**Background**

Survey contractors map quarries, farmland and forest from places that have no airstrip and no mains supply. They need a petrol-engined, fixed-wing unmanned survey aircraft that takes off from its own catapult. A small aircraft maker will build 50 sets a year. It has a mixed workshop for metal, wood, plastics, composites, printing and electronics, and outside suppliers for moulding, casting, forging, heat treatment and coating.

**Goals**

- Carry a payload of up to 2 kg, with the camera looking straight down through clean glass.
- Fly sorties of at least one hour.
- Leave the catapult above stalling speed, fully loaded, in still air.
- Come down on rough grass without a strip, fit to fly again the same day.
- Let a crew of two set up, charge the catapult by hand and release it from a place clear of the propeller.

**Constraints**

- Take-off mass: 20 kg at most, with fuel and full payload.
- Catapult mass: 40 kg at most.
- Packed length: 2.2 m at most for the catapult, and 3 m for the longest piece of the aircraft.
- Acceleration of the camera during launch: 12 g at most.
- Hand force: 150 N at most to charge the catapult, 100 N to release it.
- Launch angle: adjustable over at least 6°, to suit slope and wind.
- Site: soil or grass, 0 to 40 °C, with damp, light rain, dust, petrol and exhaust oil.
- Camera: the contractors' own, with a body of 127 × 72 × 56 mm, a 1/4-20 tripod socket and a lens 62 mm in diameter.

## Design

**Speed, stroke and the 12 g limit**

The aircraft comes to about 14 kg without fuel, including a 1.15 kg camera. Full payload adds 0.85 kg and 3 litres of petrol 2.2 kg, so I size for 17 kg. The wing is 2.8 × 0.4 m, or 1.12 m². With an assumed maximum lift coefficient of 1.28 it stalls at √(2 × 167 / (1.225 × 1.12 × 1.28)) = 13.8 m/s.

The carriage adds about 4.3 kg. Two 15 mm rubber cords pull 1.86 kN at the start and about 0.2 kN at the end of a 2.96 m stroke. That is 1.03 kN × 2.96 m = 3.05 kJ. After 0.1 kJ of climb and an assumed 13% loss, 2.56 kJ remains, and 21.3 kg leaves at 15.5 m/s. The worst acceleration comes with a nearly dry aircraft and 80 N of net thrust: 1,940 / 18.3 = 106 m/s², or 10.8 g.

A rail one section shorter has a stroke of 1.63 m. The same energy then needs 3.4 kN at the start, which gives 19 g.

Compressed air is the other candidate. To pack, its cylinder would be reeved 2:1: 1.5 m long and 57 mm in bore at 8 bar. It also needs a reservoir, and a valve that passes 20 litres a second. Cords and a hand winch leave no pressure vessel to look after in a field.

**A rail that packs into 2.2 m**

Three sections of 1,330 mm fold in a zigzag to 1.95 m over winch and head. Two longer sections would fold to 2.3 m at best.

Each section is a pair of 50 × 30 × 4 mm aluminium channels joined by welded ties. The 41 mm acetal wheels run inside a 42 mm gap, so the carriage cannot lift off. A single 60 mm box beam is simpler, but a gust that puts 35 N m of roll on the wing would load its wheels with 580 N. On this 244 mm track it is 143 N.

Steel leaves with reamed pivots and locating pins line up the folds, and toggle clamps lock them. At the rear fold, aircraft and rail bend the joint by about 300 N m. Over 51 mm from pivot to clamp, that is 3 kN on each of two clamps. I estimate 5.5 kN as the rail swings after a launch, against a rating of 7 kN.

The front legs telescope, with a pin hole for each degree from 7° to 15°.

**Winding, holding and letting go**

The cords run from the carriage round two sheaves at the head and back under the rail to the winch ropes. The last turns lie in a second layer on the drum, where the crank force is 1,860 × 0.042 / 4 / 0.19 = 103 N, or about 115 N with friction.

Each sheave loads its axle with 1.86 kN, 61 mm inside the cheek. That puts 144 MPa in the 20 mm C45 seat.

An alloy steel hook holds a needle roller on the carriage. Its tooth is an arc centred 1 mm above the pivot, so the pull itself shuts the hook with 1.9 N m. The lanyard acts 90 mm above the pivot, and I expect it to trip at 65 N. A cheek block turns the line to a toggle 1.1 m to the side.

The feet cannot resist the recoil by friction: 520 N of weight × 0.5 is 260 N, against 1.86 kN. Four guys to ground stakes hold the head.

**A cradle that the aircraft can leave**

The front forks push two steel lugs with about 750 N each. An unbraced 20 × 3 mm strut would see 300 MPa at its socket, and the alloy keeps only 110 MPa beside a weld. A stay therefore runs forward and down from each front strut at 62° to the rail and takes the launch mainly in tension.

Two 3 mm nylon pins, holding 420 N together, keep the aircraft in the forks against 80 N of net thrust. They break when the carriage stops. The carriage brings up to 600 J into a polyurethane buffer rated at 930 J.

**Engine in front, two fins behind**

A pusher propeller would have to pass through the forks as the aircraft leaves. A tractor propeller starts ahead of the carriage, and the 457 mm disc clears the buffer by about 60 mm. The price is exhaust ahead of the camera. The stubs are splayed outboard, and the glass sits 8 mm up inside the belly behind an oil fence.

The bought 40 cc flat twin gives 3.5 kW at 8,500 rpm, or 3.9 N m. With an assumed lift-to-drag ratio of 8 and propeller efficiency of 0.65, level flight at 25 m/s needs 167 / 8 × 25 / 0.65 = 800 W.

Two fins on the ends of the tailplane stay low. One fin of the same area and chord would stand about 0.5 m high.

**Wood, tube and formed shells**

The starboard wing half slides on to a 28 × 25 mm carbon joiner glued into the port one. At 4 g the root carries 4 × 83 N × 0.7 m = 232 N m, or 300 MPa. Laser-cut plywood ribs and foam formers carry a 0.6 mm birch skin.

The fuselage loads go through a slotted plywood frame. Its skin is two vacuum-formed ABS shells, 1.55 mm thick. Laid-up glass would weigh about the same and resist petrol better, but it takes hours of hand work per pair. ABS has to be painted inside and out against petrol.

Hatches, cowls and fins have posts and curves that would each need tooling. At 50 a year they are sintered in nylon. Launcher plates are laser-cut, and its tubes sawn or bent and welded.

**Servos, parachute and supply**

Nine standard servos give 0.7 N m continuously and 2 N m at peak. The elevator is the hardest surface to move: at 25 m/s and 20°, 383 Pa × 0.0081 m³ × 0.21 = 0.65 N m, with an assumed hinge-moment coefficient of 0.21. The 780 mm ailerons need 0.52 N m. The wing and elevator linkages have equal 24 mm arms, so surface and servo turn alike; the rudders' horns are 0.9 mm longer.

A skid landing needs a clear approach, so the aircraft comes down under a 7 m² parachute. A servo frees the hatch, and an 18 N spring plunger lifts its edge into the air stream. The latch has a recovery supply that either the flight battery or a backup pack can feed.

Wing leads pass through the rib holes; tail leads run under the floor and down the boom. Fuel hose and plug leads pass the firewall in grommets.

**Order of building and service**

The rear rail section is welded, coated and fitted with legs and winch. The carriage rolls in from the front before the other sections go on. In the aircraft, the tank is strapped down before the wing plate covers it, then the shells close round the frame. Batteries, camera and most of the electronics go in and out through the front hatch. Wing and tail come off with six M6 bolts.

**Check against the brief**

- Take-off mass: met by estimate, 17 kg, or 18 kg with the airbag assumed below, against 20 kg.
- Catapult mass: not met with its stakes. About 34 kg of pieces, 2 kg of cords, ropes and guys and 6 kg for the four 600 mm steel stakes make 42 kg. Where 2 kg can come off without weakening the rail or the stakes' hold has to be worked out.
- Packed length: met, 1.95 m against 2.2 m; longest piece of the aircraft 2.59 m with its tail on, against 3 m.
- Camera acceleration: not met. The aircraft reaches 10.8 g by calculation, but the camera can overshoot that on its rubber mounts as the hook lets go: a sudden load nearly doubles on rubber, to about 20 g. A lock must hold the tray to the floor until the aircraft flies, and the launch must then be measured, since the cradle springs too and only 1.2 g is in hand.
- Leaving speed: 12% above stall by calculation, or about 7% with an assumed 1 kg of airbag (15.1 against 14.2 m/s), to be tested. In the thinner air of a 40 °C day the stall rises to 14.8 m/s and only some 2% is left, so the goal isn't shown there: less mass or more flap has to be worked out first. The wing sits 1° nose-down to the rail and must pitch up quickly once free.
- Charging force: met by calculation, 115 N against 150 N. Release force: 65 N expected, to be tested.
- Release place: met; the toggle lies 1.1 m to the side and about 1.6 m behind the propeller. Crew of two: to be tested.
- Launch angle: met, 8° of range against 6°.
- One hour: to be tested. The 8 Ah battery at 5 A lasts 1.6 h; the fuel should last longer.
- Camera's fit: met for a lens that stands out 34 mm and a tripod socket in line with it; it screws to a tray on four rubber mounts, and looks straight down when the thrust line is level. Payload of 2 kg: to be tested, since launch puts 212 N on the tray's lock, or nearly double that on the four mounts without it.
- Clean glass, and the site's heat, rain, dust, petrol and oil: to be tested.
- Landing: not met, and the weakest point. At about 7 m/s the aircraft brings 420 J, and the foam pads under the floor absorb some 90 J. An airbag under the belly, filled as the parachute opens, must take all 420 J, since crushed pads are glued in and can't be renewed the same day; its size has to be worked out, with a place clear of the saddles, the camera's glass and the tank's vent, and its mass costs leaving speed.

Other trade-offs remain. With feet only under the rear legs, a sideways lanyard pull of about 110 N would lift one of them. The rear legs therefore stand on an 800 mm bar like the front one, which raises that pull to about 290 N for 0.35 kg and a pack 0.8 m wide. The hook's bush must still stay greased. The carriage's stop, about 230 g by estimate, is hardest on the welds at the stays' front feet and the gussets' toes. Their stress must be worked out against the 110 MPa, and their life against the much lower fatigue strength of welds; they also need inspection in service. An empty shot would far exceed the buffer's rating, so wound cords are let off with the winch's brake. Once the carriage is hooked, a catch must also block the hook while no aircraft lies in the forks. The guys need ground that holds a stake, or the recoil throws the catapult back towards the crew. The hold in wet soil must be tested above the guys' load; longer stakes cost mass.

The model that follows still lacks the airbag, the tray lock, the hook catch and the saving of 2 kg. I won't release it without these four, the stake test, and the sums for the welds and the hot-day launch.

design.py (build123d, millimetres) builds the pieces and their assembly, and ends with product, the parts list, where each made piece names the folder of its shop programs. Its other words: bodies: what moves as one, the first standing still; joins: how the copies of a body hold; joints: a tree, each at 0 in the pose drawn; stops: copies that meet at the end of a range; loops: pins that close a linkage; couples: gears, screws, belts and cables; followers: pushed along until they touch; springs: their two ends; cables: drawn only; order: each copy with the way it comes from, and how far; show: about six seconds of the product at work; yearly: how many are made in a year; spec: the ratings, loads, sizes and flows of such a product; drives: what moves each axis; tools: tool points with their payload. Part 1 of 5:

FILE: design.py
"""Petrol survey aircraft with an H-tail, on a twin-beam bungee catapult that folds in three."""
import functools
import math

from build123d import *


SUB = Mode.SUBTRACT
SIDES = (1, -1)  # port, starboard


def sin(a):
    return math.sin(math.radians(a))


def cos(a):
    return math.cos(math.radians(a))


def tan(a):
    return math.tan(math.radians(a))


# ---------------------------------------------------------------- rail (x across, y aft, z = 0 on the beams' top)
ELEVATION, RAIL_HEIGHT = 10, 305
RAIL = Pos(0, 0, RAIL_HEIGHT) * Rot(-ELEVATION, 0, 0)
SECTION, RAIL_HALF = 1330, 147
BEAM_H, BEAM_W, BEAM_T = 50, 30, 4
BEAM_Z = -BEAM_H / 2
BOLT_U, BOLT_V = (15, 54), 13  # the five bolts at each end of a beam
END_HOLES = [(u, v) for u in BOLT_U for v in (-BOLT_V, BOLT_V)] + [(BOLT_U[1], 0)]
LEAF_L, LEAF_T, LEAF_PIVOT, LEAF_EAR, EAR_FILLET, LAP_D, FOLD_HOLE = 65, 6, 38, 13, 8, 40, 8
LEAF_PIN_U, LEAF_PIN_D, TRACK_LEAD = 8, 5, (6, 0.8)  # pins and a reamed pivot line the track up within 0.3; the flanges' lead-in
NUT_PLATE_T = 6
CLAMP_T, CLAMP_H, BAIL_T, BAIL_Z = 3, 18, 6, 8  # the toggle clamps' sheet, height and bail
TIE_L, TIE_W, TIE_T = 2 * RAIL_HALF - 12, 40, 6
TIE_Y = [(-20, -665, -1170), (-1450, -1995, -2540), (-2780, -3325, -3800)]
SPINE_TIE_Y, SPINE_TIE_W = -170, 100  # takes the winch's moment after release
UNDER = -BEAM_H - TIE_T
TUBE_CORNER = 1
LEG, LEG_WALL, LEG_X = 25, 2, RAIL_HALF - 12.5
REAR_RAKE, REAR_LEG_TOP, REAR_LEG_BOLTS = 30, (-50, -64), (18, 68)
FRONT_LEG_TOP, FRONT_LEG_BOLTS, FRONT_LEG_L, FOOT_BAR = (-4050, -58), (14, 54), 700, 800
SLIDER, SLIDER_L, SLIDER_PITCH, ELEVATIONS, LEG_PIN_UP = 20, 635, 70, range(7, 16), 30  # a hole for each degree
RUNG_D, RUNG_WALL, SPACER_D, SPACER_BORE, SLEEVE_HOLE = 12, 2, 12, 8.5, 12.2
CHEEK_T, WASHER = 6, (8.4, 16, 1.6)  # washer for M8
SPINE_W, SPINE_H, SPINE_WALL, SPINE_Y = 50, 40, 3, (-200, 166)
CASTOR_AT, CASTOR_D, CASTOR_W, CASTOR_CHEEK_T = (-1281, -115), 68, 22, 3
HANDLE_POSTS, HANDLE_D, HANDLE_WALL, HANDLE_OUT, POST_D, POST_L, HANDLE_OVER = (-710, -200), 18, 2, 42, 26, 61, 24
HANDLE_L = HANDLE_POSTS[1] - HANDLE_POSTS[0] + 2 * HANDLE_OVER
POST_THREAD, POST_DRILL = 14, 18
SHEAVE_AT, SHEAVE_X, SHEAVE_PITCH, SHEAVE_D, SHEAVE_W, CORD_D = (-4120, -58), 86, 108, 124, 26, 15
KEEPER_D, KEEPER_GAP, KEEPER_ANGLES = 12, 3, (100, 180, 260)  # pins round each rim keep the cord in its groove
KEEPER_L = RAIL_HALF + CHEEK_T - SHEAVE_X + SHEAVE_W / 2 + 5
AXLE_D, AXLE_COLLAR, SLEEVE_BORE = 20, 25, 21
BEARING_PRESS, SHEAVE_CLIP, WHEEL_CLIP = 0.08, (42, 44.5, 1.75), (22, 23, 1)  # DIN 472: bore, groove, thickness
HEAD_BEAM, HEAD_WALL, HEAD_Y = 50, 4, -4205
DAMPER_AT, DAMPER_D, DAMPER_L = (-4061, -6), 100, 200  # cellular polyurethane, which gives 120 under the carriage
DAMPER_Z, DAMPER_STUD, DAMPER_SEAT_T = DAMPER_AT[1], (12, 35), 20
DAMPER_POST_L = DAMPER_AT[0] - DAMPER_SEAT_T - HEAD_Y - HEAD_BEAM / 2
GUYS = (((-4085, -112), -5350, 1), ((-4022, -90), -2750, -1))  # hole in the head, stake's y, and the way that the stake leans
GUY_D, GUY_HOLE, STAKE_X, STAKE_D, STAKE_OUT, STAKE_LEAN = 8, 12, 300, 20, 40, 30
ROPE_D, ROPE_X, CORD_END = 4, 18, -2780  # a rope's eye is spliced into each cord's eye
# At the end of the stroke they are still taut, at 7 %. They are let off with the winch's load brake, never by an empty shot.
# Four polyester guys with tensioners hold the head: two forward against the recoil (1.2 kN each), two aft against the carriage's stop (1.8 kN each).
WINCH_PLATE_T, WINCH_BOLTS = 12, [(x, z) for x in (-24, 24) for z in (-36, 14)]
WINCH_FACE = SPINE_Y[1] + WINCH_PLATE_T
GEAR_MODULE, GEAR_TEETH, PINION_TEETH, DRUM_CORE, CRANK_R = 2.5, 68, 17, 72, 190
GEAR_CENTRES = GEAR_MODULE * (GEAR_TEETH + PINION_TEETH) / 2
DRUM_AT = (272, -75)
CRANK_AT = (DRUM_AT[0] + GEAR_CENTRES * cos(45), DRUM_AT[1] + GEAR_CENTRES * sin(45))
TRIGGER_AT, HOOK_T, HOOK_REACH, HOOK_SWING, HOOK_STOP_R, HOOK_STOP_AT = (15, 19.5), 8, 83, 14, 26, -80
# The tooth's face is an arc about a point above the pivot: wherever it stands, the pull shuts it with 1.9 N m. 65 N on the lanyard trips it.
HOOK_BIAS, HOOK_BITE, HOOK_PLAY, SLOT_PLAY = 1, 7, 0.3, 0.3
CHEEK_GAP = SPINE_W - 2 * CHEEK_T  # the trigger's cheeks stand over the spine's side walls
HOOK_BUSH, STOP_PIN_D = (SPACER_BORE, SPACER_D - 0.1, CHEEK_GAP), 6
HOOK_SPACER = (SPACER_D + 0.5, 18, (CHEEK_GAP - HOOK_T) / 2 - 0.5)
SAFETY_AT, SAFETY_HOLE, LANYARD_AT, SPRING_AT = (6, 48), 6.2, (10, 90), (56, -8)  # on the hook, from its pivot
SAFETY_CLEAR = 7.2  # in the hook, which rests on its stop pin and leaves the safety pin free
FAIRLEAD_R, FAIRLEAD_H, FAIRLEAD_TAIL, FAIRLEAD_POST_W = 14, 13, (-17, 17), 30  # turns the lanyard, so that it pulls the hook straight aft
FAIRLEAD_AT = (FAIRLEAD_R, 110, 91)
SPRING_D, SPRING_WIRE, SPRING_COILS, SPRING_FREE = 20, 2, 16, 123
SPRING_FLOOR = UNDER - SPINE_H + SPINE_WALL
SPRING_L = TRIGGER_AT[1] + SPRING_AT[1] - SPRING_FLOOR
STOP_BAR_Y, STOP_BAR_L, STOP_BAR_T, BUFFER_X, BUFFER_L = -30, 2 * (RAIL_HALF - BEAM_W) - 2, 10, 103, 15

# ---------------------------------------------------------------- aircraft (x to port, y aft of the wing's nose, z above the thrust line)
AIR_Y, AIR_Z, AIR_TILT = -496, 374, 3
ON_RAIL = Pos(0, AIR_Y, AIR_Z) * Rot(AIR_TILT, 0, 0)
AIR = RAIL * ON_RAIL
NOSE_Y, TAPER_Y, END_Y, TAPER_BLEND = -595, 640, 1640, 200
BODY, TAIL_END = (90, -98, 88, 30), (35, 8, 79, 17)  # half width, belly, top, corner radius
DRAFT, SHELL_SHEET, WALL, GLUE, SEAM = 3, 2.3, 1.55, 0.1, 0.16
SILL_Z, CUT_R = 62, 10.5
STRIP_W, STRIP_T, KEEL_STRIP_Y, BACK_STRIP_Y = 24, 1, (-298, 1634), (638, 1460)  # strips lap the seam from inside
NOSE_STRIP_L, NOSE_STRIP_Y = 145, (-587, -164)  # on the belly and under the deck
STRIP_IN = WALL + GLUE + STRIP_W / 2 * tan(DRAFT)
PAD_X, PAD_L, PAD_Y = (30, 58), 64, (-288, -160, -85, 15, 113, 212)  # foam between belly and floor takes the landing
FRONT_HATCH_Y, CHUTE_HATCH_Y, BELLY_Y, BELLY_SILL = (-552, -180), (313, 636), (-440, -300), -78
HATCH_WALL, HATCH_RIB, HATCH_GAP, HATCH_RAIL_Y, HATCH_SCREW_X = 1.5, 20, 0.5, (-532, -200), 45
CHUTE_HINGE = (CHUTE_HATCH_Y[1] + 4, 93)
FIREWALL_T, FRAME_T, MAIN_FRAME_T, SIDE_T, FLOOR_T, PLATE_T = 6, 4, 6, 4, 4, 6
FRAME_Y = {"bay": -168, "wing front": -8, "wing rear": 310, "chute": 640, "boom": 1050, "tail": 1466, "end": END_Y}  # aft faces
SIDE_X, SIDE_Z = BODY[0] - WALL - GLUE - SIDE_T, (-64, 54)
FLOOR_Z, FLOOR_HALF, TENON = -74, 70, 20
FLOOR_TOP = FLOOR_Z + FLOOR_T
LUG_Y, LUG_Z, LUG_D, LUG_L = (-190, 380), -52, 10, 20
LUG_HOLE, LUG_PAD, LUG_WASHER = 10.2, (34, 24), (8.4, 24, 2)
BRIDLE_AT, BRIDLE_Y, VENT_AT, VENT_SPOUT, CHARGE_AT = (55, 63), -19, (20, -60), 6, (-540, -50)
SWITCH_AT, FILLER_AT, BLADE_AT, BUMPER_Y = (-509, -50), (-71, -20), (-478, 0), (715, 755)
COWL_LAP, COWL_WALL, COWL_SCREWS = 25, 1.5, (-577, (18, 44))
COWL_ROWS = [(-596, 91.8, -99.8, 89.8, 31.8), (-615, 90, -98, 87, 34), (-635, 87, -94, 82, 38), (-655, 81, -87, 75, 42), (-675, 72, -76, 66, 44),
             (-695, 59, -61, 54, 43), (-711, 44, -46, 44, 38)]
MOUNT_HOLES, MOUNT_L = [(x, z) for x in (-30, 30) for z in (-40, 40)], 15
COWL_AIR = 10  # between the cowl and the hot fins
CYLINDER_Y, COOLING_FIN, HUB_Y, THROTTLE_AT = -652, (54, 44, 12), -714, (18, -652, 38)
PROP_D, PROP_PITCH, PROP_HUB, PROP_ANGLE, SPINNER_D, SPINNER_L, BACKPLATE_T = 457, 254, 22, 5, 82, 108, 4
CAMERA_Y, CAMERA_MOUNTS, CAMERA_TRAY_T = -370, [(x, y) for x in (-55, 55) for y in (-50, 50)], 3
GLASS_Z = BODY[1] + 8
TANK, TANK_Y, TANK_STRAPS = (130, 220, 112), 120, (-20, 70)
FLIGHT_PACK, FLIGHT_PACK_AT, IGNITION_PACK, IGNITION_PACK_AT, PACK_STRAPS = (46, 136, 38), (38, -511), (34, 104, 20), (-42, -508), (-30, 30)
BACKUP_PACK = (*IGNITION_PACK[:2], 10)  # lies on the ignition pack, under the same straps
PACK_STACK = (*IGNITION_PACK[:2], IGNITION_PACK[2] + BACKUP_PACK[2])
STRAP_W, STRAP_T, END_STOP = 20, 1.5, (24, 10, 12)
BOARD, BOARD_CORNER, BOARD_AT, BOARD_RISE = (72, 90, 1.6), 3, (32, -255), 8
BOARD_HOLES = [(x, y) for x in (-31, 31) for y in (-40, 40)]
LATCH_Y, LATCH_SHELF_Z = 330, 30
POP_AT, POP_STEM, POP_HEAD, POP_LIFT, POP_PIN = (34, 328), 15, 3, 24, (3, 22)  # a plunger lifts the hatch's front edge into the air stream
POP_D, POP_WIRE, POP_COILS, POP_FREE, POP_L = 20, 1.6, 16, 75, 44  # 18 N when shut and 4 N when up
POP_PIN_Z = -PLATE_T - POP_LIFT - POP_PIN[0] / 2
POP_FOOT = POP_PIN_Z - 5.5

# ---------------------------------------------------------------- wing and tail (y aft of their nose, z = 0 on the flat underside)
WING_Z, INCIDENCE, HALF_SPAN, END_PLATE_T = 73, 2, 1400, 4
WING = AIR * Pos(0, 0, WING_Z) * Rot(-INCIDENCE, 0, 0)
PANEL, SKIN, RIB_T = HALF_SPAN - END_PLATE_T, 0.6, 3
WING_FOIL = (301, ((300, 6), (11, 126), (55, 22), (170, 20), (390, 18)))  # shroud's edge; radius and turn of each arc
TAIL_FOIL = (181, ((100, 4), (11, 141), (40, 20), (180, 21)))  # the nose is as tight as the ply bends
ARC_GAP, SHROUD, TONGUE, WEB_T = 1, 7, (6, 10), 1  # a hinge tongue's root, ahead of the shroud's edge, and its height
HINGE_Z, HINGE_D, SURFACE_CHORD, SURFACE_SLOPE, SURFACE_GAP = 10.6, 3, 91, 12, 0.5
WING_HINGE, TAIL_HINGE = WING_FOIL[0] + SHROUD, TAIL_FOIL[0] + SHROUD
EDGE_Y, FORMER_PITCH = 79, 75  # where the trailing-edge strip begins; the widest pitch of the formers
WING_RIBS = (95, 390, 610, 830, 1110, PANEL - RIB_T / 2)
WING_SPARS, JOINER = ((110, 25, 30), (272, 14, 12)), (28, 25, 800)  # y, z, diameter; outside, bore, length
WING_HOLES = ((58, 23, 24), (162, 26, 30), (204, 23, 24), (238, 20, 16))
WING_BOLT_X, WING_BOLT_Y, BLOCK_W, BOLT_SEAT = 45, (60, 235), 18, 12
BRIDLE_BED = (36, 150, 3)  # backs the skin under the bridle: width, length and thickness
BUSH_D, BUSH_BORE, BUSH_FLANGE, BUSH_FLANGE_T, BOLT_WELL = 9, 6.4, 12, 2, 12.5
PITOT_X, PITOT_Z, AERIAL_AT = 880, 12, (20, 195)
TAIL_Y, TAIL_Z, TAIL_HALF = 1470, 50, 495
TAIL = AIR * Pos(0, TAIL_Y, TAIL_Z)
TAIL_RIBS = (60, 270, TAIL_HALF - RIB_T / 2)
TAIL_SPAR, TAIL_HOLES, TAIL_BOLT_Y = (42, 16, 16), ((78, 17, 16), (108, 16, 14), (150, 13, 12)), (70, 150)
FIN_T, FIN_WALL, FIN_NOSE, FIN_HINGE, FIN_TE = 23, 0.8, 40, 205, 290
FIN_ROWS = ((-68, 262, 8), (-2, -15, FIN_T), (34, -15, FIN_T), (222, 45, FIN_T))  # height, leading edge, thickness
RUDDER_Z, FIN_SCREW = (62, 212), (130, 14)
FIN_X, RUDDER_MID = TAIL_HALF + FIN_T / 2, sum(RUDDER_Z) / 2

# ---------------------------------------------------------------- servo bay (x along the hinge from the arm, y aft of the servo's axis, z into the skin)
LINK, THROTTLE_LINK, ARM, ARM_T, ARM_RISE = 83, 153, 24, 2, 15
SERVO, SERVO_AXIS, SERVO_EARS = (40.4, 20, 26.7, 10), 10.1, [(x, y) for x in (-34.85, 14.65) for y in (-5, 5)]  # standard servo case, 49.5 x 10 holes
BAY_X, BAY_Y, BAY_FRAME, BAY_SCREWS, TRAY_T = (-44, 8), (-40.5, 20.5), 60, ((-51, -10), (15, -10)), 1.5
FLAP_X, AILERON_X, ELEVATOR_X = (rib + RIB_T / 2 + BAY_FRAME for rib in (WING_RIBS[1], WING_RIBS[3], TAIL_RIBS[0]))
CLEVIS_L, CLEVIS_END = 18, 11.5  # from the pin to the clevis's tail, and to the rod's end
PILOT, TEE_HOLE, PIN_HOLE = 2.2, 4.5, 2.1  # for 2.9 tapping screws, M3 tee nuts and clevis pins

# ---------------------------------------------------------------- carriage and cradle (rail's axes)
CAR_X, CAR_T, CAR_BOTTOM, CAR_WAIST, CROSS, CROSS_WALL = 104, 6, -44, 12, 30, 3
NOSE_BEAM_Y, NOSE_BEAM_W, STRIKER, EYE_SHANK, SHACKLE_PIN_Z, SHACKLE_BOW_Z = -870, 50, (110, 76, 6), 62, 24, 52
NOSE_FACE = NOSE_BEAM_Y - NOSE_BEAM_W / 2
WHEEL_Y, WHEEL_D, WHEEL_FLANGE, WHEEL_W, WHEEL_X = (-810, -160), 41, 47, 16, 112
WHEEL_Z = -BEAM_H + BEAM_T + WHEEL_D / 2
WHEEL_SEAT = 6  # the bearing's shoulder, from the flange's back
STRUT_D, STRUT_WALL, STRUT_RUNS, STRUT_JOG, STRUT_R, FORK_RISE, FORK_T = 20, 3, (128, 58, 65), 11, 80, 24, 6
STRUT_LEANS, CRADLE_RUNGS, CRADLE_RUNG_D = (16, 0), ((62, 118), (84, 122)), 8
SOCKET_D, SOCKET_WALL, SOCKET_BORE, SOCKET_L = 26, 3, 20.25, 50
STRUT_OUT = 2 * STRUT_R * (1 - cos(STRUT_JOG)) + STRUT_RUNS[1] * sin(STRUT_JOG)
STRUT_L = STRUT_RUNS[0] + STRUT_RUNS[2] + 2 * STRUT_R * sin(STRUT_JOG) + STRUT_RUNS[1] * cos(STRUT_JOG)
STAY_D, STAY_WALL, STAY_R, STAY_Z, STAY_KNEES, STAY_FEET = 10, 2, 40, -122, (-266, 280), ((-880, 6), (-105, 14))
STAY_X = CAR_X + CAR_T + STAY_D / 2
STRUT_X = STAY_X - (STAY_D + STRUT_D) / 2 - STRUT_OUT
SADDLE_Y, SADDLE_T, HORN_TOP = (-237, 235), 6, -68
GUSSET_T, GUSSET_TOE, JAW_PLAY = 4, 30, 0.8
JAW_FLAT, JAW_RAMP, JAW_LEAD = 12, 20, 15  # the lower jaw lifts the lug off the saddles: flat, ramp's length and angle
SHEAR_PIN_D, SHEAR_PIN_L, SHEAR_PIN_AT, STUB_WINDOW = 3, 25, (-6.7, 14), 7  # two hold 420 N against 80 N of net thrust
ROLLER_D, ROLLER_BORE, ROLLER_HUB, ROLLER_W, LATCH_LUG_T, ROLLER_HOLE = 19, 6, 13, 12, 6, 6.3  # NATR 6 support roller
ROLLER_AT = (TRIGGER_AT[0] - HOOK_REACH, TRIGGER_AT[1] + HOOK_BIAS)
STROKE = NOSE_FACE - STRIKER[2] - (DAMPER_AT[0] + DAMPER_L)  # to the buffer's face; the track is clear for what the buffer gives


# ================================================================ features
def block(x, y, z, mode=Mode.ADD):
    """A box between two values on each axis."""
    with Locations(tuple(sum(r) / 2 for r in (x, y, z))):
        Box(*(abs(r[1] - r[0]) for r in (x, y, z)), mode=mode)


def rod(d, x, y, z, mode=Mode.ADD):
    """A cylinder along the axis that is given two values."""
    spans = [isinstance(v, tuple) for v in (x, y, z)]
    ends = (x, y, z)[spans.index(True)]
    with Locations(tuple(sum(v) / 2 if s else v for v, s in zip((x, y, z), spans))):
        Cylinder(d / 2, abs(ends[1] - ends[0]), rotation=((0, 90, 0), (90, 0, 0), (0, 0, 0))[spans.index(True)], mode=mode)


def discs(d, points, mode=SUB):
    with Locations(*points):
        Circle(d / 2, mode=mode)


def window(u, v, r=0, mode=SUB):
    with Locations((sum(u) / 2, sum(v) / 2)):
        size = abs(u[1] - u[0]), abs(v[1] - v[0])
        RectangleRounded(*size, r, mode=mode) if r else Rectangle(*size, mode=mode)


def outline(corners, r=0):
    """A polygon whose corners are rounded by r, or by their own third value."""
    with BuildSketch() as shape:
        area = sum(a[0] * b[1] - a[1] * b[0] for a, b in zip(corners, [*corners[1:], corners[0]]))
        Polygon(*[c[:2] for c in (corners if area > 0 else corners[::-1])], align=None)
        for c in corners:
            if radius := c[2] if len(c) > 2 else r:
                fillet(shape.vertices().sort_by_distance((c[0], c[1], 0))[0], radius)
    return shape.sketch


def both_sides(half):
    """Corners of the right half, followed by their mirror images."""
    return half + [(-c[0], *c[1:]) for c in half[::-1] if c[0]]


def turned(profile, mode=Mode.ADD):
    """Revolves (radius, z) corners about Z."""
    revolve(Plane.XZ * outline(profile), Axis.Z, mode=mode)


def aim(point, way, across=None):
    """A place whose z points along way."""
    return Location(Plane(point, x_dir=across, z_dir=way))


def lengthwise(x):
    """For flat pieces drawn in (y, z), with their thickness from x to port."""
    return aim((x, 0, 0), (1, 0, 0), (0, 1, 0))


def crosswise(y):
    """For flat pieces drawn in (x, z), with their thickness from y forward."""
    return aim((0, y, 0), (0, -1, 0), (1, 0, 0))


def at(frame, *point):
    return tuple((frame * Pos(*point)).position)


def along(frame, *way):
    return tuple((Vector(at(frame, *way)) - frame.position).normalized())


def polar(centre, r, angle):
    return centre[0] + r * cos(angle), centre[1] + r * sin(angle)


@functools.cache
def tube(d, wall, length):
    with BuildPart() as piece:
        rod(d, 0, 0, (0, length))
        if wall:
            rod(d - 2 * wall, 0, 0, (0, length), SUB)
    return piece.part


def box_section(w, h, wall):
    with BuildSketch() as section:
        RectangleRounded(w, h, TUBE_CORNER)
        Rectangle(w - 2 * wall, h - 2 * wall, mode=SUB)
    return section.sketch


# ================================================================ standard parts
@functools.cache
def socket_screw(d, length, head, high, dome=False):
    with BuildPart() as screw:
        crown = [(head / 2, high / 6), (head * 0.42, high * 0.6), (head * 0.25, high)] if dome else [(head / 2, high * 0.9), (head * 0.45, high)]
        turned([(0, -length), (d * 0.4, -length), (d / 2, d / 10 - length), (d / 2, 0), (head / 2, 0), *crown, (0, high)])
        with BuildSketch(Plane.XY.offset(high)):
            RegularPolygon(d * (0.33 if dome else 0.46), 6)
        extrude(amount=-high / 2, mode=SUB)
    return screw.part


def make_cap_screw(d, length):
    return socket_screw(d, length, {5: 8.5, 6: 10, 8: 13, 10: 16}[d], d)


def make_button_screw(d, length):
    return socket_screw(d, length, {3: 5.7, 5: 9.5, 6: 10.5, 8: 14}[d], 0.55 * d, dome=True)


@functools.cache
def make_tapping_screw(length):
    with BuildPart() as screw:
        turned([(0, -length), (0.3, -length), (1.45, 2.3 - length), (1.45, 0), (2.75, 0), (2.75, 1.4), (1.8, 2.4), (0, 2.4)])
    return screw.part


@functools.cache
def make_nut(d, locking=True):
    flats, high, collar = {3: (5.5, 2.4, 0), 4: (7, 3.2, 5), 5: (8, 4.7, 6.2), 6: (10, 5.2, 7), 8: (13, 6.8, 9.2)}[d]
    with BuildPart() as nut:
        with BuildSketch():
            RegularPolygon(flats / 2, 6, major_radius=False)
        extrude(amount=high)
        if locking:
            rod(flats * 0.88, 0, 0, (high, collar))
        rod(d, 0, 0, (0, 2 * high), SUB)
    return nut.part


def make_stud(d, length):
    with BuildPart() as stud:
        rod(d, 0, 0, (-length, 0))
    return stud.part


@functools.cache
def make_tee_nut(d):
    with BuildPart() as nut:
        rod(3 * d, 0, 0, (-1.2, 0))
        rod(d + 1.5, 0, 0, (0, d - 0.5))
        rod(d, 0, 0, (-2, d), SUB)
    return nut.part


@functools.cache
def make_rubber_mount(d, stud, below, above):
    with BuildPart() as mount:
        rod(d, 0, 0, (0, MOUNT_L))
        rod(stud, 0, 0, (-below, MOUNT_L + above))
    return mount.part


def make_ring(bore, outside, width):
    return tube(outside, (outside - bore) / 2, width)


def make_circlip(bore, groove, thick):
    with BuildPart() as clip:
        add(make_ring(0.82 * bore, groove, thick))
        block((-bore / 9, bore / 9), (-groove, 0), (0, thick), SUB)
    return clip.part


def bearing_seat(clear, shoulder, width, clip, end):
    """A bore with a shoulder, the bearing's press seat and a groove for its circlip."""
    bore, groove, thick = clip
    seat, behind = (bore - BEARING_PRESS) / 2, shoulder + width
    turned([(0, 0), (clear / 2, 0), (clear / 2, shoulder), (seat, shoulder), (seat, behind), (groove / 2, behind),
            (groove / 2, behind + thick + 0.1), (seat, behind + thick + 0.1),
            (seat, end - 0.5), (seat + 0.5, end), (0, end)], SUB)


def make_eye_bolt():
    with BuildPart() as bolt:  # ring of DIN 580 M8
        rod(8, 0, 0, (-EYE_SHANK, 0))
        rod(20, 0, 0, (0, 6))
        with Locations((0, 0, 18.05)):
            Torus(14, 4, rotation=(0, 90, 0))
    return bolt.part


def make_shackle():
    with BuildPart() as bow:
        with BuildLine(Plane.XZ) as path:
            leg = Line((12, SHACKLE_PIN_Z + 5), (12, SHACKLE_BOW_Z))
            Line(JernArc(leg @ 1, leg % 1, 12, 180) @ 1, (-12, SHACKLE_PIN_Z + 5))
        with BuildSketch(Plane.XY.offset(SHACKLE_PIN_Z + 5)):
            discs(7.8, [(12, 0)], Mode.ADD)
        sweep(path=path.wire())
        for s in SIDES:
            rod(16, (8 * s, 16 * s), 0, SHACKLE_PIN_Z)
        rod(8, (-16, 0), 0, SHACKLE_PIN_Z, SUB)
        rod(8.3, (0, 16), 0, SHACKLE_PIN_Z, SUB)
    return bow.part


def make_shackle_pin():
    return socket_screw(8, 32, 12, 6)


FOLD_SHOULDER, FOLD_THREAD = LEAF_T + 0.1, 11


def make_fold_bolt():
    with BuildPart() as bolt:
        add(socket_screw(6, FOLD_SHOULDER + FOLD_THREAD, 13, 5.5))
        rod(FOLD_HOLE - 0.04, 0, 0, (-FOLD_SHOULDER, 0))
    return bolt.part


# ================================================================ rail
def beam_holes(rear):
    """Diameter, y and z of the holes in a beam's web."""
    ends = [(5.5, e * (SECTION / 2 - u), v) for e in SIDES for u, v in END_HOLES]
    pins = [(LEAF_PIN_D, e * (SECTION / 2 - LEAF_PIN_U), 0) for e in SIDES[rear:]]
    return ends + pins + [(6.6, y + SECTION / 2, 0) for y in (HANDLE_POSTS if rear else [-SECTION / 2])]


def make_rail_beam(rear=False):
    with BuildPart() as beam:  # the carriage runs inside the channel
        with BuildSketch(Plane.XZ):
            window((0, BEAM_W), (-BEAM_H / 2, BEAM_H / 2), mode=Mode.ADD)
            window((BEAM_T, BEAM_W), (BEAM_T - BEAM_H / 2, BEAM_H / 2 - BEAM_T))
        extrude(amount=SECTION / 2, both=True)
        for d, y, z in beam_holes(rear):
            rod(d, (0, BEAM_T), y, z, SUB)
        run, drop = TRACK_LEAD
        for end, start in ((e * SECTION / 2, e * (SECTION / 2 - run)) for e in SIDES):
            with BuildSketch(Plane.YZ.offset(BEAM_T)):
                for s in SIDES:
                    track = s * (BEAM_H / 2 - BEAM_T)
                    add(outline([(start, track), (end, track), (end, track + s * drop)]))
            extrude(amount=BEAM_W, mode=SUB)
            extrude(outline([(BEAM_W, start), (BEAM_W, end), (BEAM_W - drop, end)]), BEAM_H, both=True, mode=SUB)
    return beam.part


def make_rear_beam():
    return make_rail_beam(rear=True)


def make_tie(width=TIE_W):
    with BuildPart() as tie:
        Box(TIE_L, width, TIE_T)
    return tie.part


def make_spine_tie():
    return make_tie(SPINE_TIE_W)


def make_hinge_leaf():
    pivot = (0, -LEAF_PIVOT)
    with BuildPart() as leaf:
        with BuildSketch() as blank:
            add(outline([(0, BEAM_H / 2), (LEAF_L, BEAM_H / 2, 4), (LEAF_L, -BEAM_H / 2, 4), (LAP_D / 2 + 1, -LEAF_PIVOT), pivot]))
            discs(2 * LEAF_EAR, [pivot], Mode.ADD)
            for neck in ((0, LEAF_EAR - LEAF_PIVOT, 0), (LEAF_EAR, -LEAF_PIVOT, 0)):
                fillet(blank.vertices().sort_by_distance(neck)[0], EAR_FILLET)
            discs(FOLD_HOLE, [pivot])
            discs(5.5, END_HOLES)
            discs(LEAF_PIN_D, [(LEAF_PIN_U, 0)])
            add(outline([(22, 19), (47, 19), (47, -3)], 2), mode=SUB)
            add(outline([(21, 7), (47, -18), (21, -27)], 2), mode=SUB)
        extrude(amount=LEAF_T)
        rod(LAP_D, *pivot, (LEAF_T / 2, LEAF_T), SUB)  # half lap for the other leaf's ear
    return leaf.part


def make_nut_plate():
    with BuildPart() as plate:
        with BuildSketch():
            window((6, LEAF_L - 2), (-20, 20), 3, Mode.ADD)
            window((24, 45), (-12, 12), 4)
            discs(5, END_HOLES)
        extrude(amount=NUT_PLATE_T)
    return plate.part


def make_clamp_base():
    with BuildPart() as base:
        block((2, 60), (-8, 8), (0, CLAMP_T))
        for s in SIDES:
            block((2, 9), ((8 - CLAMP_T) * s, 8 * s), (CLAMP_T, CLAMP_H))
        for u in BOLT_U:
            rod(5.5, u, 0, (0, CLAMP_T), SUB)
    return base.part


def make_clamp_lever():
    half = 8 + CLAMP_T
    with BuildPart() as lever:
        with BuildSketch(Plane.XY.offset(BAIL_Z - 1)):
            window((2, 66), (-half, half), mode=Mode.ADD)
            window((2, 61), (-8, 8))
        extrude(amount=CLAMP_H - BAIL_Z + 1)
        with BuildSketch(Plane.XY.offset(BAIL_Z)):  # the bail
            for grow, mode in ((BAIL_T, Mode.ADD), (0, SUB)):
                end, side = -36 - grow, half + grow
                add(outline([(24, -side), (end, -side, 2 + grow), (end, side, 2 + grow), (24, side)]), mode=mode)
        extrude(amount=BAIL_T)
    return lever.part


def make_clamp_grip():
    with BuildPart() as grip:
        block((66, 88), (-8 - CLAMP_T, 8 + CLAMP_T), (BAIL_Z - 3, CLAMP_H + 2))
        fillet(grip.edges().group_by(Axis.X)[-1] + grip.edges().filter_by(Axis.X), 4)
    return grip.part


def make_clamp_catch():
    with BuildPart() as catch:
        block((-60, -9), (-8, 8), (0, CLAMP_T))
        block((-36, -24), (-8, 8), (CLAMP_T, CLAMP_H))
        block((-36 - BAIL_T, -36), (-8, 8), (BAIL_Z + BAIL_T + 0.2, CLAMP_H))
        for u in BOLT_U:
            rod(5.5, -u, 0, (0, CLAMP_T), SUB)
    return catch.part


def rear_leg_point(down):
    return polar(REAR_LEG_TOP, down, REAR_RAKE - 90)


def front_leg_point(down):
    return polar(FRONT_LEG_TOP, down, ELEVATION - 90)


REAR_SLANT = REAR_RAKE - ELEVATION
REAR_LEG_L = (at(RAIL, 0, *REAR_LEG_TOP)[2] - LEG) / cos(REAR_SLANT)  # down to the foot bar's top
SLIDER_OUT = at(RAIL, 0, *FRONT_LEG_TOP)[2] - FRONT_LEG_L - LEG
SLIDER_STEPS = [SLIDER_OUT + LEG_PIN_UP + (angle - ELEVATION) * SLIDER_PITCH for angle in ELEVATIONS]


def make_rear_leg():
    with BuildPart() as leg:
        extrude(box_section(LEG, LEG, LEG_WALL), -REAR_LEG_L - LEG)
        split(bisect_by=Plane((0, 0, -REAR_LEG_L), z_dir=(0, sin(REAR_SLANT), cos(REAR_SLANT))), keep=Keep.TOP)
        for down in REAR_LEG_BOLTS:
            rod(SLEEVE_HOLE, (-LEG, LEG), 0, -down, SUB)
    return leg.part


def make_front_leg():
    with BuildPart() as leg:
        extrude(box_section(LEG, LEG, LEG_WALL), -FRONT_LEG_L)
        for down in FRONT_LEG_BOLTS:
            rod(SLEEVE_HOLE, (-LEG, LEG), 0, -down, SUB)
        rod(8.5, (-LEG, LEG), 0, LEG_PIN_UP - FRONT_LEG_L, SUB)
    return leg.part


def make_leg_slider():
    with BuildPart() as slider:
        extrude(box_section(SLIDER, SLIDER, LEG_WALL), SLIDER_L)
        for z in SLIDER_STEPS:
            rod(8.5, (-LEG, LEG), 0, z, SUB)
    return slider.part


def make_foot_bar():
    with BuildPart() as bar:
        extrude(box_section(LEG, LEG, LEG_WALL), FOOT_BAR / 2, both=True)
        for s in SIDES:
            rod(8, 0, (0, LEG), s * LEG_X, SUB)  # drains the leg that stands on it
    return bar.part


def make_leg_rung():
    return tube(RUNG_D, RUNG_WALL, 2 * LEG_X - LEG)


def make_rear_cheek():
    low = rear_leg_point(REAR_LEG_BOLTS[1] + 16)
    with BuildPart() as cheek:
        with BuildSketch():
            add(outline([(0, 0), (-66, 0), (-66, -78), polar(low, 16, REAR_RAKE + 180), polar(low, 16, REAR_RAKE), (0, -100)], 5))
            discs(5.5, [(-u, BEAM_Z + v) for u, v in END_HOLES])
            discs(8.5, [rear_leg_point(down) for down in REAR_LEG_BOLTS])
        extrude(amount=CHEEK_T)
    return cheek.part


KEEPERS = [polar(SHEAVE_AT, (SHEAVE_D + KEEPER_D) / 2 + KEEPER_GAP, angle) for angle in KEEPER_ANGLES]


def make_head_cheek():
    end, nose = -3 * SECTION, HEAD_Y - HEAD_BEAM / 2 - 5
    with BuildPart() as cheek:  # what hangs below the beam lies ahead of its end, and folds past the rear hinge
        with BuildSketch():
            add(outline([(end + 70, 0), (end - 60, 0), (SHEAVE_AT[0] + 20, 28), (nose, 28), (nose, -42), (SHEAVE_AT[0] - 26, -144),
                         (end - 18, -130), (end - 14, -BEAM_H - 4), (end + 70, -BEAM_H)], 8))
            discs(5.5, [(end + u, BEAM_Z + v) for u, v in END_HOLES])
            discs(LEAF_PIN_D, [(end + LEAF_PIN_U, BEAM_Z)])
            discs(8.5, [front_leg_point(down) for down in FRONT_LEG_BOLTS])
            discs(10.5, [SHEAVE_AT])
            discs(KEEPER_D + 0.3, KEEPERS)
            discs(GUY_HOLE, [guy[0] for guy in GUYS])
        extrude(amount=CHEEK_T)
    return cheek.part


def make_cord_keeper():
    return tube(KEEPER_D, 0, KEEPER_L)


def make_head_beam():
    with BuildPart() as beam:
        extrude(box_section(HEAD_BEAM, HEAD_BEAM, HEAD_WALL), RAIL_HALF, both=True)
    return beam.part


def make_damper_post():
    with BuildPart() as post:
        extrude(box_section(HEAD_BEAM, HEAD_BEAM, HEAD_WALL), DAMPER_POST_L)
    return post.part


def make_damper_seat():
    return make_ring(DAMPER_STUD[0], DAMPER_D, DAMPER_SEAT_T)


def make_stake():
    with BuildPart() as stake:  # the guy's eye lies under its head; it is 600 long, and drawn only above the ground
        r, under_head = STAKE_D / 2, STAKE_OUT - 10
        turned([(0, -r), (r, -r), (r, under_head), (2 * r, under_head), (2 * r, STAKE_OUT, 4), (0, STAKE_OUT)])
        split(bisect_by=Plane((0, 0, 0), z_dir=(0, sin(STAKE_LEAN), cos(STAKE_LEAN))), keep=Keep.TOP)
    return stake.part


AXLE_SHOULDER, AXLE_THREAD = SHEAVE_X - 6, 22


def make_sheave_axle():
    with BuildPart() as axle:  # seats for 6004 bearings
        half = [(AXLE_COLLAR / 2, AXLE_SHOULDER), (AXLE_D / 2, AXLE_SHOULDER), (AXLE_D / 2, RAIL_HALF - 1), (AXLE_D / 2 - 1, RAIL_HALF),
                (5, RAIL_HALF), (5, RAIL_HALF - AXLE_THREAD),
                (4.25, RAIL_HALF - AXLE_THREAD), (4.25, RAIL_HALF - AXLE_THREAD - 4), (0, RAIL_HALF - AXLE_THREAD - 4)]
        turned([(r, -z) for r, z in half[::-1]] + half)
    return axle.part


def make_axle_sleeve():
    return make_ring(SLEEVE_BORE, AXLE_COLLAR, RAIL_HALF - AXLE_SHOULDER - 12)


CORD_GROOVE, SHEAVE_BEARING = CORD_D / 2 + 0.5, (37, SHEAVE_W / 2 - 6, 12, SHEAVE_CLIP)


def make_cord_sheave():
    with BuildPart() as sheave:
        rod(SHEAVE_D, 0, 0, (0, SHEAVE_W))
        with BuildSketch(Plane.XZ):
            discs(2 * CORD_GROOVE, [(SHEAVE_PITCH / 2, SHEAVE_W / 2)], Mode.ADD)
            window((SHEAVE_PITCH / 2, SHEAVE_D), (SHEAVE_W / 2 - CORD_GROOVE, SHEAVE_W / 2 + CORD_GROOVE), mode=Mode.ADD)
        revolve(axis=Axis.Z, mode=SUB)
        bearing_seat(*SHEAVE_BEARING, SHEAVE_W)  # for a 6004 bearing
    return sheave.part


def make_damper_body():
    with BuildPart() as body:
        d, length = DAMPER_STUD
        turned([(0, -length), (d / 2, -length), (d / 2, 0), (DAMPER_D / 2, 0), (DAMPER_D / 2, DAMPER_L, 12), (0, DAMPER_L)])
    return body.part


def make_castor_cheek():
    y, z = CASTOR_AT
    with BuildPart() as cheek:
        with BuildSketch():
            add(outline([(y - 34, -BEAM_H), (y + 76, -BEAM_H), (y - 6, z - 30, 12)]))
            add(outline([(y - 16, -BEAM_H - 9), (y + 52, -BEAM_H - 9), (y - 1, z + 6)], 4), mode=SUB)
            discs(8.5, [CASTOR_AT])
        extrude(amount=CASTOR_CHEEK_T)
    return cheek.part


def make_castor_wheel():
    with BuildPart() as wheel:
        w = CASTOR_W / 2
        turned([(6.1, -w), (12, -w), (14, 4 - w), (22, 4 - w), (24, -w), (CASTOR_D / 2, -w, 7), (CASTOR_D / 2, w, 7), (24, w), (22, w - 4),
                (14, w - 4), (12, w), (6.1, w)])
    return wheel.part


def make_spacer(length):
    return make_ring(SPACER_BORE, SPACER_D, length)


def make_leg_sleeve():
    return make_spacer(LEG)


def make_hook_bush():
    return make_ring(*HOOK_BUSH)  # the hook turns on it, greased


def make_hook_spacer():
    return make_ring(*HOOK_SPACER)


def make_eye_sleeve():
    return make_spacer(NOSE_BEAM_W)


def make_castor_spacer():
    return make_spacer(BEAM_W - 2 * CASTOR_CHEEK_T)


def make_wheel_spacer():
    return make_spacer(WHEEL_X + WHEEL_SEAT - CAR_X - CAR_T)


def make_handle_post():
    with BuildPart() as post:
        turned([(0, POST_DRILL), (2.5, POST_DRILL - 1.5), (2.5, POST_THREAD), (3, POST_THREAD), (3, 0), (POST_D / 2, 0), (POST_D / 2, POST_L - 2),
                (POST_D / 2 - 2, POST_L), (3, POST_L), (3, HANDLE_OUT), (0, HANDLE_OUT)])
        rod(HANDLE_D + 0.1, (-POST_D, POST_D), 0, HANDLE_OUT, SUB)
    return post.part


def make_handle():
    return tube(HANDLE_D, HANDLE_WALL, HANDLE_L)


def make_handle_plug():
    with BuildPart() as plug:
        r, shank = HANDLE_D / 2, HANDLE_D / 2 - HANDLE_WALL + 0.3  # squeezed into the tube
        turned([(0, -11), (shank - 1, -11), (shank, -10), (shank, 0), (r, 0), (r, 3, 2), (0, 3)])
    return plug.part


SPINE_MITRE, SPRING_HOLE = 45, 23


def make_spine():
    with BuildPart() as spine:
        extrude(Plane.XZ.offset(-SPINE_Y[1]) * box_section(SPINE_W, SPINE_H, SPINE_WALL), SPINE_Y[1] - SPINE_Y[0] + SPINE_H)
        split(bisect_by=Plane((0, SPINE_Y[0], 0), z_dir=(0, cos(SPINE_MITRE), sin(SPINE_MITRE))), keep=Keep.TOP)
        rod(SPRING_HOLE, 0, TRIGGER_AT[0] + SPRING_AT[0], (0, SPINE_H), SUB)
    return spine.part


def make_winch_plate():
    post = FAIRLEAD_POST_W / 2
    with BuildPart() as plate:
        with BuildSketch():
            add(outline(both_sides([(42, UNDER - SPINE_H - 7, 6), (42, 30, 6), (post, 30, 8), (post, FAIRLEAD_AT[2] - CHEEK_T)])))
            discs(8.5, WINCH_BOLTS)
        extrude(amount=WINCH_PLATE_T)
    return plate.part


FAIRLEAD_HOLES = ((0, 0), FAIRLEAD_TAIL)


def make_fairlead_shelf():
    left, right, back = -FAIRLEAD_R - FAIRLEAD_POST_W / 2, FAIRLEAD_POST_W / 2 - FAIRLEAD_R, WINCH_FACE - FAIRLEAD_AT[1]
    with BuildPart() as shelf:
        with BuildSketch():
            add(outline([(left, back), (left, -16, 10), (16, -16, 10), (16, 16, 10), (right, back)]))
            discs(5.5, FAIRLEAD_HOLES)
        extrude(amount=CHEEK_T)
    return shelf.part


def make_fairlead():
    with BuildPart() as case:  # its cheeks and tail post keep the lanyard on the sheave
        for z in (0, FAIRLEAD_H - 2):
            with BuildSketch(Plane.XY.offset(z)):
                Circle(FAIRLEAD_R + 4)
                SlotCenterPoint(tuple(v / 2 for v in FAIRLEAD_TAIL), FAIRLEAD_TAIL, 14)
            extrude(amount=2)
        for x, y in FAIRLEAD_HOLES:
            rod(10, x, y, (0, FAIRLEAD_H))
            rod(5.3, x, y, (0, FAIRLEAD_H), SUB)
    return case.part


def make_fairlead_sheave():
    with BuildPart() as sheave:
        low, mid, high, rim = 2.2, FAIRLEAD_H / 2, FAIRLEAD_H - 2.2, FAIRLEAD_R + 2
        turned([(5.05, low), (rim, low), (rim, mid - 3.5), (rim - 3.5, mid - 1), (rim - 3.5, mid + 1), (rim, mid + 3.5), (rim, high), (5.05, high)])
    return sheave.part


def gear_outline(teeth, turn):
    """Involute teeth of 20 degrees, thinned for backlash."""
    pitch = GEAR_MODULE * teeth / 2
    base, root, tip = pitch * cos(20), pitch - 1.25 * GEAR_MODULE, pitch + GEAR_MODULE
    involute = lambda r: math.degrees(math.tan(a := math.acos(min(base / r, 1))) - a)
    flank = [(r, 86 / teeth + involute(pitch) - involute(r)) for r in (root, pitch - GEAR_MODULE / 2, pitch, pitch + GEAR_MODULE / 2, tip)]
    tooth = [(r, -a) for r, a in flank] + flank[::-1]
    return outline([polar((0, 0), r, turn + 360 * k / teeth + a) for k in range(teeth) for r, a in tooth])


def make_winch_frame():
    with BuildPart() as frame:
        with BuildSketch(Plane.YZ):
            add(outline([(WINCH_FACE, 28), (CRANK_AT[0] + 22, 28, 20), (CRANK_AT[0] + 22, -20, 20), (DRUM_AT[0] + 10, DRUM_AT[1] - 32, 24),
                         (WINCH_FACE, -70)]))
            discs(16.2, [DRUM_AT, CRANK_AT])
        extrude(amount=44, both=True)
        block((-40, 40), (WINCH_FACE + 10, 500), (-200, 100), SUB)
        for x, z in WINCH_BOLTS:
            rod(8, x, (WINCH_FACE, WINCH_FACE + 10), z, SUB)
        block((44, 70), (CRANK_AT[0] - 42, CRANK_AT[0] - 30), (16, 28))  # the pawl
        block((62, 70), (CRANK_AT[0] - 42, CRANK_AT[0] - 18), (22, 28))
    return frame.part


def make_winch_drum():
    with BuildPart() as drum:
        extrude(Plane.YZ.offset(46) * gear_outline(GEAR_TEETH, 45), 10)
        rod(16, (-48, 60), 0, 0)
        rod(DRUM_CORE, (-36, 36), 0, 0)
        for s in SIDES:
            rod(160, (36 * s, 39.7 * s), 0, 0)
    return drum.part


def make_winch_crank():
    with BuildPart() as crank:
        extrude(Plane.YZ.offset(44.3) * gear_outline(PINION_TEETH, 225 + 180 / PINION_TEETH), 14)
        rod(16, (-48, 130), 0, 0)
        rod(24, (-48, -44.3), 0, 0)
        rod(54, (60, 72), 0, 0)  # ratchet and load brake
        rod(24, (108, 122), 0, 0)
        with BuildSketch(Plane.XZ):
            add(outline([(111, 0), (111, -22), (133, -55), (133, -CRANK_R - 9), (140, -CRANK_R - 9), (140, -53), (118, -20), (118, 0)]))
        extrude(amount=9, both=True)
    return crank.part


def make_winch_grip():
    with BuildPart() as grip:
        rod(20, (140, 215), 0, -CRANK_R)
        fillet(grip.edges().group_by(Axis.X)[-1], 5)
    return grip.part


STOP_PIN_AT = polar((0, 0), HOOK_STOP_R, HOOK_STOP_AT)


def make_trigger_hook():
    face, top, tip = -HOOK_REACH - ROLLER_D / 2 - HOOK_PLAY, HOOK_BIAS + ROLLER_D / 2 + 0.5, HOOK_BIAS - HOOK_BITE
    (u, v), short = SPRING_AT, math.degrees(SLOT_PLAY / 2 / HOOK_STOP_R)
    with BuildSketch() as throat:
        discs(-2 * face, [(0, HOOK_BIAS)], Mode.ADD)
        window((face - 1, -HOOK_REACH), (tip - 1, top), mode=Mode.INTERSECT)
    with BuildPart() as hook:  # the tooth's sloping nose lets the roller push in under it
        with BuildSketch():
            add(outline([(face + 2, top), (face + 2, tip), (face - 4, tip, 1), (face - 17, 17, 3), (face - 7, 31, 6), (-14, 31, 8),
                         (0, LANYARD_AT[1] + 10, 6), (20, LANYARD_AT[1] + 10, 6), (20, 14, 8),
                         (u + 12, v + 12, 3), (u + 12, v), (u + 6, v), (u + 5, v - 12, 2), (u - 5, v - 12, 2), (u - 6, v), (32, v, 4), (22, -38, 8),
                         (-14, -38, 8), (-30, -4, 8), (-HOOK_REACH + 16, top, 8)]))
            add(throat.sketch, mode=SUB)
            discs(SPACER_D, [(0, 0)])
            discs(SAFETY_CLEAR, [SAFETY_AT, LANYARD_AT])
            SlotArc(Edge.make_circle(HOOK_STOP_R, start_angle=HOOK_STOP_AT + short, end_angle=HOOK_STOP_AT + HOOK_SWING - short),
                    STOP_PIN_D + SLOT_PLAY, mode=SUB)
        extrude(amount=HOOK_T)
        fillet(hook.edges().filter_by(Axis.Z).sort_by_distance((face, top, 0))[0], 2)
    return hook.part


def make_trigger_cheek():
    foot = UNDER - TRIGGER_AT[1]
    with BuildPart() as cheek:
        with BuildSketch():
            add(outline([(-14, foot), (60, foot), (60, foot + 10, 6), (18, 60, 10), (-8, 60, 10), (-14, 20, 20)]))
            discs(8.5, [(0, 0)])
            discs(STOP_PIN_D, [STOP_PIN_AT])
            discs(SAFETY_HOLE, [SAFETY_AT])
        extrude(amount=CHEEK_T)
    return cheek.part


def make_trigger_spring():
    return tube(SPRING_D, SPRING_WIRE, SPRING_L)


def make_lock_pin(d, length):
    with BuildPart() as pin:
        turned([(0, -length), (0.4 * d, -length), (d / 2, 1 - length), (d / 2, 0), (6, 0), (6, 14), (11, 16), (11, 24, 3), (0, 24)])
    return pin.part


def make_stop_bar():
    with BuildPart() as bar:
        Box(STOP_BAR_L, STOP_BAR_T, CROSS)
        for s in SIDES:
            rod(6, s * BUFFER_X, (-STOP_BAR_T, STOP_BAR_T), 0, SUB)
    return bar.part


TOGGLE_D, TOGGLE_L, TOGGLE_BORE, TOGGLE_CHAMFERS = 25, 120, 8, (2, 6)


def make_lanyard_toggle():
    with BuildPart() as toggle:
        r, (near, far) = TOGGLE_D / 2, TOGGLE_CHAMFERS
        turned([(TOGGLE_BORE / 2, 0), (r - near, 0), (r, near), (r, TOGGLE_L - far), (r - far, TOGGLE_L), (TOGGLE_BORE / 2, TOGGLE_L)])
    return toggle.part


# ================================================================ carriage and cradle
LUG_ON_RAIL = [at(ON_RAIL, 0, y, LUG_Z)[1:] for y in LUG_Y]
FRAMES = [Pos(0, *lug) * Rot(lean, 0, 0) * Pos(0, 0, -STRUT_L - FORK_RISE) for lug, lean in zip(LUG_ON_RAIL, STRUT_LEANS)]  # foot of each cradle frame
CAR_REAR = STOP_BAR_Y - BUFFER_L


def make_carriage_side():
    nose = NOSE_FACE - 6
    with BuildPart() as side:
        with BuildSketch():
            add(outline([(nose, CAR_BOTTOM), (CAR_REAR, CAR_BOTTOM), (CAR_REAR, -10), (-85, 46), (-150, 46), (-200, 26), (-545, 26), (-570, 42),
                         (-625, 42), (-665, CAR_WAIST), (-810, CAR_WAIST), (-826, 28), (-858, 28), (nose, 14)], 4))
            for y in range(-530, -220, 80):
                window((y, y + 66), (-30, 12), 12)
            for y in (-780, -718):
                window((y, y + 48), (-32, -12), 9)
            discs(8.5, [(y, WHEEL_Z) for y in WHEEL_Y])
        extrude(amount=CAR_T)
    return side.part


def make_carriage_beam():
    with BuildPart() as beam:
        extrude(box_section(CROSS, CROSS, CROSS_WALL), CAR_X, both=True)
    return beam.part

def make_nose_beam():
    with BuildPart() as beam:  # takes the buffer's blow
        extrude(box_section(NOSE_BEAM_W, CROSS, CROSS_WALL), CAR_X, both=True)
        for s in SIDES:
            rod(SLEEVE_HOLE, (-NOSE_BEAM_W, NOSE_BEAM_W), 0, s * SHEAVE_X, SUB)
    return beam.part


def make_striker_plate():
    with BuildPart() as plate:
        with BuildSketch():
            RectangleRounded(*STRIKER[:2], 20)
        extrude(amount=STRIKER[2])
    return plate.part


WHEEL_FLANGE_W, WHEEL_BEARING = 4, (19, WHEEL_SEAT, 7, WHEEL_CLIP)


def make_carriage_wheel():
    with BuildPart() as wheel:  # seat for a 608 bearing
        turned([(0, 0), (WHEEL_FLANGE / 2, 0), (WHEEL_FLANGE / 2, WHEEL_FLANGE_W), (WHEEL_D / 2, WHEEL_FLANGE_W), (WHEEL_D / 2, WHEEL_W - 1),
                (WHEEL_D / 2 - 1, WHEEL_W), (0, WHEEL_W)])
        bearing_seat(*WHEEL_BEARING, WHEEL_W)
    return wheel.part


def make_latch_lug():
    face, mid = at(FRAMES[1], 0, CROSS / 2, -CROSS / 2)[1:]
    with BuildPart() as lug:
        with BuildSketch():
            add(outline([(face, mid - 13), (ROLLER_AT[0] + 13, ROLLER_AT[1] - 13, 10), (ROLLER_AT[0] + 13, ROLLER_AT[1] + 13, 10), (face, mid + 13)]))
            discs(ROLLER_HOLE, [ROLLER_AT])
        extrude(amount=LATCH_LUG_T)
    return lug.part


def swept_tube(path, d, wall):
    with BuildPart() as piece:
        with BuildSketch(Plane(path @ 0, z_dir=path % 0)):
            Circle(d / 2)
            Circle(d / 2 - wall, mode=SUB)
        sweep(path=path)
    return piece.part


def make_cradle_strut():
    lead = STRUT_R * tan(STRUT_JOG / 2)
    with BuildLine() as path:
        FilletPolyline((0, 0, 0), (0, 0, STRUT_RUNS[0] + lead), (STRUT_OUT, 0, STRUT_L - STRUT_RUNS[2] - lead), (STRUT_OUT, 0, STRUT_L),
                       radius=STRUT_R)
    return swept_tube(path.wire(), STRUT_D, STRUT_WALL)


def make_strut_socket():
    """Stands on the carriage's beam; the strut is welded in at its mouth."""
    return make_ring(SOCKET_BORE, SOCKET_D, SOCKET_L)


def make_cradle_rung():
    return tube(CRADLE_RUNG_D, 0, 2 * STRUT_X - STRUT_D)


STAY_POINTS = [STAY_FEET[0], *(at(ON_RAIL, 0, y, STAY_Z)[1:] for y in STAY_KNEES), STAY_FEET[1]]


def make_cradle_stay():
    with BuildLine() as path:
        FilletPolyline(*[(0, *p) for p in STAY_POINTS], radius=STAY_R)
    return swept_tube(path.wire(), STAY_D, STAY_WALL)


def make_cradle_gusset():
    """Stands on the stay from below its knee to the strut, and laps the strut's side: it makes the stay a brace."""
    foot, knee, aft = (Vector(*p) for p in STAY_POINTS[:3])
    down, back = (foot - knee).normalized(), (aft - knee).normalized()
    outward, upward, seat = down.rotate(Axis.Z, -90), back.rotate(Axis.Z, 90), math.sqrt(GUSSET_T * (STAY_D - GUSSET_T))
    toe, bend = knee + down * GUSSET_TOE + outward * seat, knee + (outward + upward) * (seat / (1 + outward.dot(upward)))
    top, low = (Vector(*at(FRAMES[0], 0, 7, STRUT_L - z)[1:]) for z in (0, 40))
    heel = low + (low - top) * ((bend - low).dot(upward) / (low - top).dot(upward))
    with BuildPart() as gusset:
        with BuildSketch():
            corners = [(toe, 0), (bend, STAY_R + seat), (heel, 0), (top, 3), (knee + outward * 13 + upward * 13, 30), (toe + outward * 8, 3)]
            add(outline([(p.X, p.Y, r) for p, r in corners]))
        extrude(amount=GUSSET_T)
    return gusset.part
